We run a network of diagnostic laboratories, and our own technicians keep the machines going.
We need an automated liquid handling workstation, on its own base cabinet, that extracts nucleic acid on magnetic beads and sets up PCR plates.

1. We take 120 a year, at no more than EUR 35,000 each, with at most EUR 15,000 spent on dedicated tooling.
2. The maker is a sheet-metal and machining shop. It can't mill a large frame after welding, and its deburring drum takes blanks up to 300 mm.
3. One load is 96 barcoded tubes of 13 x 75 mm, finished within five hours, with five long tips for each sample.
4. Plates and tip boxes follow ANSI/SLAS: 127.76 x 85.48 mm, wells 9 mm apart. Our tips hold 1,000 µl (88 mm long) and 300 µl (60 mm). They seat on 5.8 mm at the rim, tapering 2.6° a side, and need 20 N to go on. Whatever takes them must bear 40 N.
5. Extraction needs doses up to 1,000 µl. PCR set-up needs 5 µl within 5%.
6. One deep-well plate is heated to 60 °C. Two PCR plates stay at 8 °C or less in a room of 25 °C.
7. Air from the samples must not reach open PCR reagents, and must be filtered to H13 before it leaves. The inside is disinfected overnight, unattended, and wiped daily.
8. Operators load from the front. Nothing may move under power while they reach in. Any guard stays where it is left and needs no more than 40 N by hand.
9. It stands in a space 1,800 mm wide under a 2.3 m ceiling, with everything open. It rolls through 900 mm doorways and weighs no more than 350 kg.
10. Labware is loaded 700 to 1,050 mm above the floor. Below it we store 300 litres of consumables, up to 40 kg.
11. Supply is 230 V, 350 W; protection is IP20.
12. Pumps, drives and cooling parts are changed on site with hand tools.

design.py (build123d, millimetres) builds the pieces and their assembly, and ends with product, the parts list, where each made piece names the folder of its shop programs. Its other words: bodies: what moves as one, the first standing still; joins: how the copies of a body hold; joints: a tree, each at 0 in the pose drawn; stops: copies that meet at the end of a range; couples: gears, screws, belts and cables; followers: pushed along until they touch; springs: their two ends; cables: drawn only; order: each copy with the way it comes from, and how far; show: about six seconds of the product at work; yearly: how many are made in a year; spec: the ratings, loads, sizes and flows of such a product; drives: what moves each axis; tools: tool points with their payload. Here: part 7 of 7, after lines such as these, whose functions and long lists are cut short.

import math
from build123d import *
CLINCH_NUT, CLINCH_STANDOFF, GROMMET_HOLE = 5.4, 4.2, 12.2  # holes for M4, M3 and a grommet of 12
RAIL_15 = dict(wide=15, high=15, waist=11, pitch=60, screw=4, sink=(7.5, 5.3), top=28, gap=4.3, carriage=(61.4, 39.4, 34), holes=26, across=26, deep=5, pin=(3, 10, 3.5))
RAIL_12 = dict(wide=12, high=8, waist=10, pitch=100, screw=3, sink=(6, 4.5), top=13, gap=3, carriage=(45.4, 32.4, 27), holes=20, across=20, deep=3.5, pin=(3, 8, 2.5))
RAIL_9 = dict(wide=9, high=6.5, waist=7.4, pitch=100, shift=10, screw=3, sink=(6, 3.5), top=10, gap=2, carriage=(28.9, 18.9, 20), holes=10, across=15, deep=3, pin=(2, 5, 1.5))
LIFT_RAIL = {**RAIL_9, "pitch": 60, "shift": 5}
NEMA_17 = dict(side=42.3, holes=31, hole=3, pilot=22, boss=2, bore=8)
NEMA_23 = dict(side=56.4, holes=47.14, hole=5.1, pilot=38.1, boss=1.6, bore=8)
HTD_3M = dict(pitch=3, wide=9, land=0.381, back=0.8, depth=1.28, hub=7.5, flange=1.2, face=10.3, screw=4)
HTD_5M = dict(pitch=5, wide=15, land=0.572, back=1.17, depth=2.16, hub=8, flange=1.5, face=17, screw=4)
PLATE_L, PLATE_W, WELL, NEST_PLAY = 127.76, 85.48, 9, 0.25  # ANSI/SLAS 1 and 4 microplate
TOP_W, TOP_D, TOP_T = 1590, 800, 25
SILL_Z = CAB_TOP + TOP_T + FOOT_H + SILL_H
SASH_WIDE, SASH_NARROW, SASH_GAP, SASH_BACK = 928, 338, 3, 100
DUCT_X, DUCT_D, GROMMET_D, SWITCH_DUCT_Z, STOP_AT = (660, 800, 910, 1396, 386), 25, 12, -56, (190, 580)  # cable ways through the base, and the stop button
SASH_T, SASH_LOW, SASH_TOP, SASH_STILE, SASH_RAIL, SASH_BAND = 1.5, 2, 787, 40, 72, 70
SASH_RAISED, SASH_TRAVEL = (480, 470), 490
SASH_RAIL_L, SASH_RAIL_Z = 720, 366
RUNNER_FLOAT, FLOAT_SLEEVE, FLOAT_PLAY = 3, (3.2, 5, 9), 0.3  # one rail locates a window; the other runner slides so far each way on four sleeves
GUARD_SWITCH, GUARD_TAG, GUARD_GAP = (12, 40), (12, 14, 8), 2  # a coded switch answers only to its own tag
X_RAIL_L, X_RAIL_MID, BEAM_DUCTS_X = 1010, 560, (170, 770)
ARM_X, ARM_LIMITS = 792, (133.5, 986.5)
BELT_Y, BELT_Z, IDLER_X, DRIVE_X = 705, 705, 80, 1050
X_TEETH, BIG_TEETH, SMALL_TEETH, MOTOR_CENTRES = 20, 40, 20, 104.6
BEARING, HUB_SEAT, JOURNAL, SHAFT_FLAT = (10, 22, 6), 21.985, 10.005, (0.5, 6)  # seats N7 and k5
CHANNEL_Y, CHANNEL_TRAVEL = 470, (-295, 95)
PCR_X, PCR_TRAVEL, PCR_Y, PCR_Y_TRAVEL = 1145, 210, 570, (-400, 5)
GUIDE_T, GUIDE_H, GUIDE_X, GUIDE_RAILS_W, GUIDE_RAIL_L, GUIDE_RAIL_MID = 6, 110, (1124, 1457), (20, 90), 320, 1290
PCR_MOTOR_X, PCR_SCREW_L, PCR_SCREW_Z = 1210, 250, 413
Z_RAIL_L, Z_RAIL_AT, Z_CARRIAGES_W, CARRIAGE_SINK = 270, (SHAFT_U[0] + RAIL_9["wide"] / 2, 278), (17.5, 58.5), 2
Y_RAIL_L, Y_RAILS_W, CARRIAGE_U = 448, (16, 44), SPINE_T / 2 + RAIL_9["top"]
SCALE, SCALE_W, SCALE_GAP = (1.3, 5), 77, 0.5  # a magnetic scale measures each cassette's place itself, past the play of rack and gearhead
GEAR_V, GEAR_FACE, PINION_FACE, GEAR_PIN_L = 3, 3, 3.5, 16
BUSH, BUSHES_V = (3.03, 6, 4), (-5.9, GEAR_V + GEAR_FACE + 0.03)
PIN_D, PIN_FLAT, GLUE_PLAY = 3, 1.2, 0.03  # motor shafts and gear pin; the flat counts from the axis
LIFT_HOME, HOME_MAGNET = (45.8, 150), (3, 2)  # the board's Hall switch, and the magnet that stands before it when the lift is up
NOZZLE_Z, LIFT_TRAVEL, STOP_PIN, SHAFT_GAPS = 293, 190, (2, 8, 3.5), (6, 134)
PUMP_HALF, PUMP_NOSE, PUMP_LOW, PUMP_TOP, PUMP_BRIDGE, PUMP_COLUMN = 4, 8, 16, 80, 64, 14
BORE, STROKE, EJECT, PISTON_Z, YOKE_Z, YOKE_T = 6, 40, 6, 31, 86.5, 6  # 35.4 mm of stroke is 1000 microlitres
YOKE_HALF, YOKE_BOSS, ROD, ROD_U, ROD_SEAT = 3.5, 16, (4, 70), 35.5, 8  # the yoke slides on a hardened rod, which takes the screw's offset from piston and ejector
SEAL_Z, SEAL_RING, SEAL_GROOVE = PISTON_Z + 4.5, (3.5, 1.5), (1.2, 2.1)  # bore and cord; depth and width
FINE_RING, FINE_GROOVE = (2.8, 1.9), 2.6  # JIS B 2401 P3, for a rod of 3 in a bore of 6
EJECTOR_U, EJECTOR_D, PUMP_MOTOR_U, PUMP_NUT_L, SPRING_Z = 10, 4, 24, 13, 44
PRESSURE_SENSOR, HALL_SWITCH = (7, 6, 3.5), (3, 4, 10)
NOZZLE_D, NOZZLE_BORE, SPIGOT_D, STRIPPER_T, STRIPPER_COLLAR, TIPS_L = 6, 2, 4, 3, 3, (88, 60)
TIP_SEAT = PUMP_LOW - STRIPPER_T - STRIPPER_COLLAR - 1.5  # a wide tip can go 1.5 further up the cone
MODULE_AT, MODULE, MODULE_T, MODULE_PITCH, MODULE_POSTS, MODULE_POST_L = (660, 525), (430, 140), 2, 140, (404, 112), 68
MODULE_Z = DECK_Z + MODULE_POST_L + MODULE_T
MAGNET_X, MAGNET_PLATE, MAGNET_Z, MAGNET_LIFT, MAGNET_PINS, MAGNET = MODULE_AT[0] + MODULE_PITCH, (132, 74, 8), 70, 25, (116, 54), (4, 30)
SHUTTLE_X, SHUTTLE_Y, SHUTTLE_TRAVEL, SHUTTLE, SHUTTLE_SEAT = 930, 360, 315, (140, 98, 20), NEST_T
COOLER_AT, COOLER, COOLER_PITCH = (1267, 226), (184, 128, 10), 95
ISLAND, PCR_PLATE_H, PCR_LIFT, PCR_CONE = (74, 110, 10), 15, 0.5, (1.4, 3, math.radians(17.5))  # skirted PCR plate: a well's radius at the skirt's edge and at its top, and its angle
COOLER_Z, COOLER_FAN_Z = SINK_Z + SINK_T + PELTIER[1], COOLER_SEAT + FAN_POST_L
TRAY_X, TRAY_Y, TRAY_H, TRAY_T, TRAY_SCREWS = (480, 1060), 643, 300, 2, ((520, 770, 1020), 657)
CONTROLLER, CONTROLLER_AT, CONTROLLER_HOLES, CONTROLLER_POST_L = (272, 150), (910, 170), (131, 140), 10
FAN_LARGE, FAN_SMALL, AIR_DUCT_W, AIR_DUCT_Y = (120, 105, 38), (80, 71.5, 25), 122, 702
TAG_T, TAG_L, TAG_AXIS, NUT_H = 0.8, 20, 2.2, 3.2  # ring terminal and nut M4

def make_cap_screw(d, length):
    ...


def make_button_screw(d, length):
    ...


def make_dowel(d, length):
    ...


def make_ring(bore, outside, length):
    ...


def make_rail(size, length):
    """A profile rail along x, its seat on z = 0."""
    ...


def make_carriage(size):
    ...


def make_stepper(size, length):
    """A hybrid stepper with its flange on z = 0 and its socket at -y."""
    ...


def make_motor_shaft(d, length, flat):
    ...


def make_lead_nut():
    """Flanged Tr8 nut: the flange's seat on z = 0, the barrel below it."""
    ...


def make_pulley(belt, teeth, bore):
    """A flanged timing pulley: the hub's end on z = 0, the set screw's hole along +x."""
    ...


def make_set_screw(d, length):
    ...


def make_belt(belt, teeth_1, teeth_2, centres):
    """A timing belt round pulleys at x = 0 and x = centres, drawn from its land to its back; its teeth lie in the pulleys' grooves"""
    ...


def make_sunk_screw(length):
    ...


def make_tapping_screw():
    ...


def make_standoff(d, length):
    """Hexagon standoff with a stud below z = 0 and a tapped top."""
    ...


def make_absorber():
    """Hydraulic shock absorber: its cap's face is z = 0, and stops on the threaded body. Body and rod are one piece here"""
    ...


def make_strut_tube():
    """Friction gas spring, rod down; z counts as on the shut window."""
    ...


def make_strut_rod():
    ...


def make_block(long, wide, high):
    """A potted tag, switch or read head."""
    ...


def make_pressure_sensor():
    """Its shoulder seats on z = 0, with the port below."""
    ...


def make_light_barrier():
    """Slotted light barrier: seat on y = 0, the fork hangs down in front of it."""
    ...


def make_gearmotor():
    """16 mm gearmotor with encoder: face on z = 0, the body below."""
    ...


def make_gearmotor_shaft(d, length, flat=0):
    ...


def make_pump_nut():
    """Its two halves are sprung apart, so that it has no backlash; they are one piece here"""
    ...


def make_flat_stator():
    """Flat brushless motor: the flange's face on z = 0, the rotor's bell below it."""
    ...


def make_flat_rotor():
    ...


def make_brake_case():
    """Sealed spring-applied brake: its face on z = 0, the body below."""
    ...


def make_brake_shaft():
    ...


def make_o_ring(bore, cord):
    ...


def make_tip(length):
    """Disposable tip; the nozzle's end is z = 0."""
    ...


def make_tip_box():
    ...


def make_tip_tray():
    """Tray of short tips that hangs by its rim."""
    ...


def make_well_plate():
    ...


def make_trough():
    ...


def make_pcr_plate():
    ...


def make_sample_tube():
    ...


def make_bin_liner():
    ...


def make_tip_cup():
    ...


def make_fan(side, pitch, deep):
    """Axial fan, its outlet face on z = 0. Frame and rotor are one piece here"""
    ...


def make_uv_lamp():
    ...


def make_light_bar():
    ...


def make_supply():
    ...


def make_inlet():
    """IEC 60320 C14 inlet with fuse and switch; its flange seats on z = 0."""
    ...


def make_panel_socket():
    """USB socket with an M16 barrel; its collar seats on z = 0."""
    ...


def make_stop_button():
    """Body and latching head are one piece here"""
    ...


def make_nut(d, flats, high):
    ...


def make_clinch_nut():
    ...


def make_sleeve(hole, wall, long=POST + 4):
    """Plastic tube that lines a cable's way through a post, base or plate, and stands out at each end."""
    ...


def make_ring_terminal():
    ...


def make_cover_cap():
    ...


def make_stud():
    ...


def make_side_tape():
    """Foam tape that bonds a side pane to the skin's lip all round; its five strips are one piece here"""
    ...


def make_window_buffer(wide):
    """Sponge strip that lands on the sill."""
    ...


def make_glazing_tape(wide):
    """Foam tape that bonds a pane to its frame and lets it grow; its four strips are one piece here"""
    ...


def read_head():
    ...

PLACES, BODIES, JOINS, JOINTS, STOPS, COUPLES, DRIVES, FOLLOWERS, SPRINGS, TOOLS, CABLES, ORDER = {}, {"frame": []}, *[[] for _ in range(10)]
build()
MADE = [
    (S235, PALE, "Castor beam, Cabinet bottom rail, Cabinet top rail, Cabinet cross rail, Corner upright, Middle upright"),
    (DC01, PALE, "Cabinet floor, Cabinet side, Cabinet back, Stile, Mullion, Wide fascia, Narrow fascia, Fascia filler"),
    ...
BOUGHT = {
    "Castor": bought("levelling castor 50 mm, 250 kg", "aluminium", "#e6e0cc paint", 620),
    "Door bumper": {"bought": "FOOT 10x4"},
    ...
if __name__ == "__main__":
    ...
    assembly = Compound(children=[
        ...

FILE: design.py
        *[place * piece for piece in [make_block(Y_RAIL_L, *SCALE[::-1])] for place in PLACES["Y scale"]],  # Y scale
        *[place * piece for piece in [make_carriage(RAIL_9)] for place in PLACES["Carriage 9"]],  # Carriage 9
        *[place * piece for piece in [make_rail(RAIL_9, Y_RAIL_L)] for place in PLACES["Y 9 rail"]],  # Y 9 rail
        *[place * piece for piece in [make_ring(*BUSH)] for place in PLACES["Gear bush"]],  # Gear bush
        *[place * piece for piece in [make_flat_stator()] for place in PLACES["Z stator"]],  # Z stator
        *[place * piece for piece in [make_flat_rotor()] for place in PLACES["Z rotor"]],  # Z rotor
        *[place * piece for piece in [make_brake_case()] for place in PLACES["Brake case"]],  # Brake case
        *[place * piece for piece in [make_brake_shaft()] for place in PLACES["Brake shaft"]],  # Brake shaft
        *[place * piece for piece in [make_dowel(*HOME_MAGNET)] for place in PLACES["Home magnet"]],  # Home magnet

        *[place * piece for piece in [make_rail(LIFT_RAIL, Z_RAIL_L)] for place in PLACES["Z 9 rail"]],  # Z 9 rail
        *[place * piece for piece in [make_dowel(PIN_D, GEAR_PIN_L)] for place in PLACES["Gear pin"]],  # Gear pin
        *[place * piece for piece in [make_dowel(*ROD)] for place in PLACES["Guide rod"]],  # Guide rod
        *[place * piece for piece in [make_gearmotor()] for place in PLACES["Y motor"]],  # Y motor
        *[place * piece for piece in [make_gearmotor_shaft(PIN_D, 16, PIN_FLAT)] for place in PLACES["Y motor shaft"]],  # Y motor shaft
        *[place * piece for piece in [make_block(*read_head())] for place in PLACES["Read head"]],  # Read head
        *[place * piece for piece in [make_pressure_sensor()] for place in PLACES["Pressure sensor"]],  # Pressure sensor
        *[place * piece for piece in [make_block(*HALL_SWITCH)] for place in PLACES["Hall switch"]],  # Hall switch
        *[place * piece for piece in [make_gearmotor()] for place in PLACES["Plunger motor"]],  # Plunger motor
        *[place * piece for piece in [make_gearmotor_shaft(4, YOKE_Z + PUMP_NUT_L + STROKE + 3.5 - PUMP_BRIDGE)] for place in PLACES["Plunger screw"]],  # Plunger screw
        *[place * piece for piece in [make_o_ring(*SEAL_RING)] for place in PLACES["O-ring"]],  # O-ring
        *[place * piece for piece in [make_pump_nut()] for place in PLACES["Plunger nut"]],  # Plunger nut
        *[place * piece for piece in [make_tip(TIPS_L[0])] for place in PLACES["Long tip"]],  # Long tip
        *[place * piece for piece in [make_carriage(RAIL_15)] for place in PLACES["Carriage 15"]],  # Carriage 15
        *[place * piece for piece in [make_rail(RAIL_15, X_RAIL_L)] for place in PLACES["X 15 rail"]],  # X 15 rail
        *[place * piece for piece in [make_absorber()] for place in PLACES["Shock absorber"]],  # Shock absorber
        PLACES["Light barrier"][0] * make_light_barrier(),  # Light barrier-1
        *[place * piece for piece in [make_clinch_nut()] for place in PLACES["Clinch nut"]],  # Clinch nut
        *[place * piece for piece in [make_rail(RAIL_12, GUIDE_RAIL_L)] for place in PLACES["PCR 12 rail"]],  # PCR 12 rail
        PLACES["PCR motor"][0] * make_stepper(NEMA_17, 40),  # PCR motor-1
        PLACES["PCR screw"][0] * make_motor_shaft(8, PCR_SCREW_L, 0),  # PCR screw-1
        PLACES["PCR nut"][0] * make_lead_nut(),  # PCR nut-1
        PLACES["Fine O-ring"][0] * make_o_ring(*FINE_RING),  # Fine O-ring-1
        *[place * piece for piece in [make_tip(TIPS_L[1])] for place in PLACES["Short tip"]],  # Short tip
        PLACES["Supply fan"][0] * make_fan(*FAN_LARGE),  # Supply fan-1
        *[place * piece for piece in [make_ring(14, *BEARING[1:])] for place in PLACES["Bearing outer ring"]],  # Bearing outer ring
        *[place * piece for piece in [make_ring(BEARING[0], 13.8, BEARING[2])] for place in PLACES["Bearing inner ring"]],  # Bearing inner ring
        *[place * piece for piece in [make_ring(BEARING[0] + 0.1, 13.5, 1)] for place in PLACES["Spacer ring"]],  # Spacer ring
        *[place * piece for piece in [make_pulley(HTD_5M, X_TEETH, BEARING[0])] for place in PLACES["X pulley"]],  # X pulley
        PLACES["Large pulley"][0] * make_pulley(HTD_3M, BIG_TEETH, BEARING[0]),  # Large pulley-1
        PLACES["X motor"][0] * make_stepper(NEMA_23, 76),  # X motor-1
        PLACES["X motor shaft"][0] * make_motor_shaft(NEMA_23["bore"], 24, 20),  # X motor shaft-1
        PLACES["Small pulley"][0] * make_pulley(HTD_3M, SMALL_TEETH, NEMA_23["bore"]),  # Small pulley-1
        PLACES["Motor belt"][0] * make_belt(HTD_3M, BIG_TEETH, SMALL_TEETH, MOTOR_CENTRES),  # Motor belt-1
        PLACES["X belt"][0] * make_belt(HTD_5M, X_TEETH, X_TEETH, DRIVE_X - IDLER_X),  # X belt-1
        *[place * piece for piece in [make_stud()] for place in PLACES["Earth stud"]],  # Earth stud
        *[place * piece for piece in [make_ring_terminal()] for place in PLACES["Ring terminal"]],  # Ring terminal
        *[place * piece for piece in [make_nut(4, 7, NUT_H)] for place in PLACES["Nut M4"]],  # Nut M4
        PLACES["Power supply"][0] * make_supply(),  # Power supply-1
        *[place * piece for piece in [make_ring(3, CLINCH_STANDOFF, TRAY_T + CONTROLLER_POST_L)] for place in PLACES["Clinch standoff"]],  # Clinch standoff
        *[place * piece for piece in [make_tapping_screw()] for place in PLACES["Tapping screw"]],  # Tapping screw
        PLACES["Stop button"][0] * make_stop_button(),  # Stop button-1
        *[place * piece for piece in [make_nut(16, 19, 4)] for place in PLACES["Panel nut"]],  # Panel nut
        PLACES["Cover cap"][0] * make_cover_cap(),  # Cover cap-1
        *[place * piece for piece in [make_sleeve(GROMMET_D, 1, 10)] for place in PLACES["Baffle sleeve"]],  # Baffle sleeve
        *[place * piece for piece in [make_light_bar()] for place in PLACES["Light bar"]],  # Light bar
        *[place * piece for piece in [make_uv_lamp()] for place in PLACES["UV lamp"]],  # UV lamp
        PLACES["Mains inlet"][0] * make_inlet(),  # Mains inlet-1
        *[place * piece for piece in [make_nut(3, 5.5, 2.4)] for place in PLACES["Nut M3"]],  # Nut M3
        PLACES["USB socket"][0] * make_panel_socket(),  # USB socket-1
        *[place * piece for piece in [make_rail(RAIL_12, SASH_RAIL_L)] for place in PLACES["Window 12 rail"]],  # Window 12 rail
        *[place * piece for piece in [make_block(*GUARD_TAG)] for place in PLACES["Guard tag"]],  # Guard tag
        PLACES["Wide glazing tape"][0] * make_glazing_tape(SASH_WIDE),  # Wide glazing tape-1
        *[place * piece for piece in [make_side_tape()] for place in PLACES["Side glazing tape"]],  # Side glazing tape
        *[place * piece for piece in [make_ring(*FLOAT_SLEEVE)] for place in PLACES["Float sleeve"]],  # Float sleeve
        *[place * piece for piece in [make_strut_tube()] for place in PLACES["Gas spring tube"]],  # Gas spring tube
        *[place * piece for piece in [make_strut_rod()] for place in PLACES["Gas spring rod"]],  # Gas spring rod
        PLACES["Narrow glazing tape"][0] * make_glazing_tape(SASH_NARROW),  # Narrow glazing tape-1
        PLACES["Wide window buffer"][0] * make_window_buffer(SASH_WIDE),  # Wide window buffer-1
        PLACES["Narrow window buffer"][0] * make_window_buffer(SASH_NARROW),  # Narrow window buffer-1
        *[place * piece for piece in [make_sample_tube()] for place in PLACES["Sample tube"]],  # Sample tube
        *[place * piece for piece in [make_tip_box()] for place in PLACES["Tip box"]],  # Tip box
        PLACES["Bin liner"][0] * make_bin_liner(),  # Bin liner-1
        PLACES["Reagent trough"][0] * make_trough(),  # Reagent trough-1
        *[place * piece for piece in [make_well_plate()] for place in PLACES["Deep-well plate"]],  # Deep-well plate
        PLACES["Tip cup"][0] * make_tip_cup(),  # Tip cup-1
        *[place * piece for piece in [make_pcr_plate()] for place in PLACES["PCR plate"]],  # PCR plate
        PLACES["Tip tray"][0] * make_tip_tray(),  # Tip tray-1
        *[place * piece for piece in [make_button_screw(2.5, 6)] for place in PLACES["Button screw M2.5x6"]],  # Button screw M2.5x6
        *[place * piece for piece in [make_button_screw(2.5, 8)] for place in PLACES["Button screw M2.5x8"]],  # Button screw M2.5x8
        *[place * piece for piece in [make_button_screw(3, 5)] for place in PLACES["Button screw M3x5"]],  # Button screw M3x5
        *[place * piece for piece in [make_button_screw(3, 6)] for place in PLACES["Button screw M3x6"]],  # Button screw M3x6
        *[place * piece for piece in [make_button_screw(3, 8)] for place in PLACES["Button screw M3x8"]],  # Button screw M3x8
        *[place * piece for piece in [make_button_screw(3, 10)] for place in PLACES["Button screw M3x10"]],  # Button screw M3x10
        *[place * piece for piece in [make_button_screw(3, 12)] for place in PLACES["Button screw M3x12"]],  # Button screw M3x12
        *[place * piece for piece in [make_button_screw(4, 6)] for place in PLACES["Button screw M4x6"]],  # Button screw M4x6
        *[place * piece for piece in [make_button_screw(4, 8)] for place in PLACES["Button screw M4x8"]],  # Button screw M4x8
        *[place * piece for piece in [make_button_screw(4, 10)] for place in PLACES["Button screw M4x10"]],  # Button screw M4x10
        *[place * piece for piece in [make_button_screw(4, 12)] for place in PLACES["Button screw M4x12"]],  # Button screw M4x12
        *[place * piece for piece in [make_button_screw(4, 14)] for place in PLACES["Button screw M4x14"]],  # Button screw M4x14
        *[place * piece for piece in [make_button_screw(4, 16)] for place in PLACES["Button screw M4x16"]],  # Button screw M4x16
        *[place * piece for piece in [make_cap_screw(2, 5)] for place in PLACES["Cap screw M2x5"]],  # Cap screw M2x5
        *[place * piece for piece in [make_cap_screw(2, 6)] for place in PLACES["Cap screw M2x6"]],  # Cap screw M2x6
        *[place * piece for piece in [make_cap_screw(2, 16)] for place in PLACES["Cap screw M2x16"]],  # Cap screw M2x16
        *[place * piece for piece in [make_cap_screw(3, 6)] for place in PLACES["Cap screw M3x6"]],  # Cap screw M3x6
        *[place * piece for piece in [make_cap_screw(3, 8)] for place in PLACES["Cap screw M3x8"]],  # Cap screw M3x8
        *[place * piece for piece in [make_cap_screw(3, 10)] for place in PLACES["Cap screw M3x10"]],  # Cap screw M3x10
        *[place * piece for piece in [make_cap_screw(3, 12)] for place in PLACES["Cap screw M3x12"]],  # Cap screw M3x12
        *[place * piece for piece in [make_cap_screw(3, 14)] for place in PLACES["Cap screw M3x14"]],  # Cap screw M3x14
        *[place * piece for piece in [make_cap_screw(3, 20)] for place in PLACES["Cap screw M3x20"]],  # Cap screw M3x20
        *[place * piece for piece in [make_cap_screw(4, 8)] for place in PLACES["Cap screw M4x8"]],  # Cap screw M4x8
        *[place * piece for piece in [make_cap_screw(4, 10)] for place in PLACES["Cap screw M4x10"]],  # Cap screw M4x10
        *[place * piece for piece in [make_cap_screw(4, 12)] for place in PLACES["Cap screw M4x12"]],  # Cap screw M4x12
        *[place * piece for piece in [make_cap_screw(4, 16)] for place in PLACES["Cap screw M4x16"]],  # Cap screw M4x16
        PLACES["Cap screw M4x25"][0] * make_cap_screw(4, 25),  # Cap screw M4x25-1
        *[place * piece for piece in [make_cap_screw(4, 30)] for place in PLACES["Cap screw M4x30"]],  # Cap screw M4x30
        *[place * piece for piece in [make_cap_screw(4, 40)] for place in PLACES["Cap screw M4x40"]],  # Cap screw M4x40
        *[place * piece for piece in [make_cap_screw(4, 45)] for place in PLACES["Cap screw M4x45"]],  # Cap screw M4x45
        *[place * piece for piece in [make_cap_screw(5, 12)] for place in PLACES["Cap screw M5x12"]],  # Cap screw M5x12
        *[place * piece for piece in [make_cap_screw(5, 70)] for place in PLACES["Cap screw M5x70"]],  # Cap screw M5x70
        *[place * piece for piece in [make_cap_screw(6, 12)] for place in PLACES["Cap screw M6x12"]],  # Cap screw M6x12
        *[place * piece for piece in [make_cap_screw(6, 16)] for place in PLACES["Cap screw M6x16"]],  # Cap screw M6x16
        *[place * piece for piece in [make_cap_screw(6, 20)] for place in PLACES["Cap screw M6x20"]],  # Cap screw M6x20
        *[place * piece for piece in [make_sunk_screw(35)] for place in PLACES["Countersunk screw M4x35"]],  # Countersunk screw M4x35
        *[place * piece for piece in [make_sunk_screw(45)] for place in PLACES["Countersunk screw M4x45"]],  # Countersunk screw M4x45
        *[place * piece for piece in [make_dowel(2, 5)] for place in PLACES["Dowel 2x5"]],  # Dowel 2x5
        *[place * piece for piece in [make_dowel(2, 8)] for place in PLACES["Dowel 2x8"]],  # Dowel 2x8
        *[place * piece for piece in [make_dowel(3, 8)] for place in PLACES["Dowel 3x8"]],  # Dowel 3x8
        *[place * piece for piece in [make_dowel(3, 10)] for place in PLACES["Dowel 3x10"]],  # Dowel 3x10
        PLACES["Set screw M3x6"][0] * make_set_screw(3, 6),  # Set screw M3x6-1
        PLACES["Set screw M4x4"][0] * make_set_screw(4, 4),  # Set screw M4x4-1
        *[place * piece for piece in [make_set_screw(4, 6)] for place in PLACES["Set screw M4x6"]],  # Set screw M4x6
        *[place * piece for piece in [make_standoff(3, 6)] for place in PLACES["Standoff M3x6"]],  # Standoff M3x6
        *[place * piece for piece in [make_standoff(3, 35)] for place in PLACES["Standoff M3x35"]],  # Standoff M3x35
        *[place * piece for piece in [make_standoff(3, 45)] for place in PLACES["Standoff M3x45"]],  # Standoff M3x45
        *[place * piece for piece in [make_standoff(4, 35)] for place in PLACES["Standoff M4x35"]],  # Standoff M4x35
        *[place * piece for piece in [make_standoff(4, 50)] for place in PLACES["Standoff M4x50"]],  # Standoff M4x50
        *[place * piece for piece in [make_standoff(4, 68)] for place in PLACES["Standoff M4x68"]],  # Standoff M4x68
        *[place * piece for piece in [make_standoff(4, 95)] for place in PLACES["Standoff M4x95"]],  # Standoff M4x95
        *[place * piece for piece in [make_standoff(4, 125)] for place in PLACES["Standoff M4x125"]],  # Standoff M4x125
    ])


def together(part, value, count=4):
    return {f"{part} {k + 1}": value for k in range(count)}


TROUGH_AT, PLATE_AT = MODULE_AT[0] - MODULE_PITCH - WELL * 1.5 - ARM_X, MODULE_AT[0] - WELL / 2 - ARM_X
OVER_WELLS, DIP = MODULE_AT[1] - 1.5 * WELL - CHANNEL_Y, MODULE_Z + 14 + TIPS_L[0] - TIP_SEAT - NOZZLE_Z
PCR_WELL = {"PCR arm": COOLER_AT[0] + (COOLER_PITCH + WELL) / 2 - PCR_X, "channel 5": COOLER_AT[1] + WELL / 2 - PCR_Y}
PCR_DIP = COOLER_Z + COOLER[2] + PCR_LIFT + 4 + TIPS_L[1] - TIP_SEAT - NOZZLE_Z

product = {
    "name": "Nucleic acid extraction and PCR set-up workstation",
    "yearly": 120,
    "pieces": {**{name: {"folder": name.lower().replace(" ", "_"), "material": material, "finish": finish} for material, finish, names in MADE for name in names.split(", ")}, **BOUGHT},
    "bodies": BODIES,
    "joins": JOINS,
    "joints": JOINTS,
    "stops": STOPS,
    "couples": COUPLES,
    "followers": FOLLOWERS,
    "springs": SPRINGS,
    "drives": DRIVES,
    "tools": TOOLS,
    # Rails: 230 V, 2 A from the fused and switched inlet to the supply; the earth goes to the tray's stud, and from there to supply, frame and back panel.
    #   24 V, 14.6 A from the supply to the controller, where every branch that leaves the board has a fuse: switches and reader 1 A, each fan and light 1.5 A, heater 3 A, cooler 4 A.
    #   Logic rail: 24 V, 1 A fused, never switched. A converter on each channel board makes 3.3 V from it, so counts and sensors stay alive while a window is up.
    #   Drive rail: 24 V, 10 A through two relays in series, each held in by its own channel of the stop button and of both coded window switches. The processor reads the voltage
    #   behind each contact, and won't start with one welded. A resistor of 22 ohms charges the rail with 1.1 A before a third relay bridges it.
    #   Its fused branches: each UV lamp 1.5 A, sample arm 6.3 A, PCR channel 2 A; the stepper drivers limit their own outputs.
    # Controller, by the socket's name: X motor (2.8 A) with X encoder and X home; PCR motor, shuttle motor and magnet motor (1.5 A each) with their home switches, a stepper driver each;
    #   heater (2.5 A) in series with its cut-out, held by the heater probe in its block; cooler (3 A) in series with the cooler cut-out on its sink, with cooler probe and cooler fan;
    #   fans, UV lamps and lights on low-side switches; reader on a serial port; USB to the computer.
    # Drive rail, logic rail and RS-485 go by the sample arm cable to the arm board and on to channels 1 to 4, and by the PCR channel cable to channel 5.
    #   A TVS array stands at each RS-485 socket of the controller and of the channel boards, and at the controller's USB and reader sockets.
    # Channel board: a three-phase bridge for the Z motor (1 A, Hall sensors) with a shunt that measures the force on the tip, and an H-bridge each for the Y and plunger motors (0.3 A, encoders).
    #   A low-side switch opens the lift's brake (50 mA, on the drive rail) by the brake socket; it shuts by its springs when that rail is cut.
    #   Home marks: the lift's Hall switch is on the board, the Y scale's read head has the scale socket, and the plunger's Hall switch shares the sensors socket with the pressure sensor.
    "cables": CABLES,
    "order": ORDER,
    "show": [
        {"move": {"wide window": -SASH_RAISED[0], "narrow window": -SASH_RAISED[1]}, "seconds": 1},
        {"move": {"sample arm": TROUGH_AT, **together("channel", OVER_WELLS), **PCR_WELL}, "seconds": 1.2},
        {"move": {**together("lift", DIP), "lift 5": PCR_DIP}, "seconds": 0.6},
        {"move": {**together("plunger", 35), "plunger 5": 20}, "seconds": 0.6},
        {"move": together("lift", 0, 5), "seconds": 0.5},
        {"move": {"sample arm": PLATE_AT, "magnet lift": MAGNET_LIFT, "shuttle": SHUTTLE_TRAVEL, "PCR arm": PCR_WELL["PCR arm"] - COOLER_PITCH}, "seconds": 0.9},
        {"move": {**together("lift", DIP), "lift 5": PCR_DIP}, "seconds": 0.5},
        {"move": together("plunger", 0, 5), "seconds": 0.5},
        {"move": together("lift", 0, 5), "seconds": 0.5},
    ],
    "spec": {
        "grams": 270000,
        "size": [TOP_W, TOP_D, SILL_Z + SASH_TOP + SASH_RAISED[0]],
        "volts": 230,
        "watts": 350,
        "ip": 20,
        "loads": [{"on": "Nozzle-1", "newtons": 40, "way": [0, 0, 1]}, {"on": "Nozzle-5", "newtons": 40, "way": [0, 0, 1]}],  # twice the force that presses a tip on
        "flows": [{"of": "air", "bar": 0.1, "in": [ARM_X, CHANNEL_Y, SILL_Z + NOZZLE_Z + 1], "out": [ARM_X, CHANNEL_Y, SILL_Z + NOZZLE_Z + PISTON_Z - 2], "bore": NOZZLE_BORE}],  # nozzle to cylinder
        "hot": {"Heater cartridge-1": 110, "Peltier element-1": 45, "Peltier element-2": 45},
    },
}
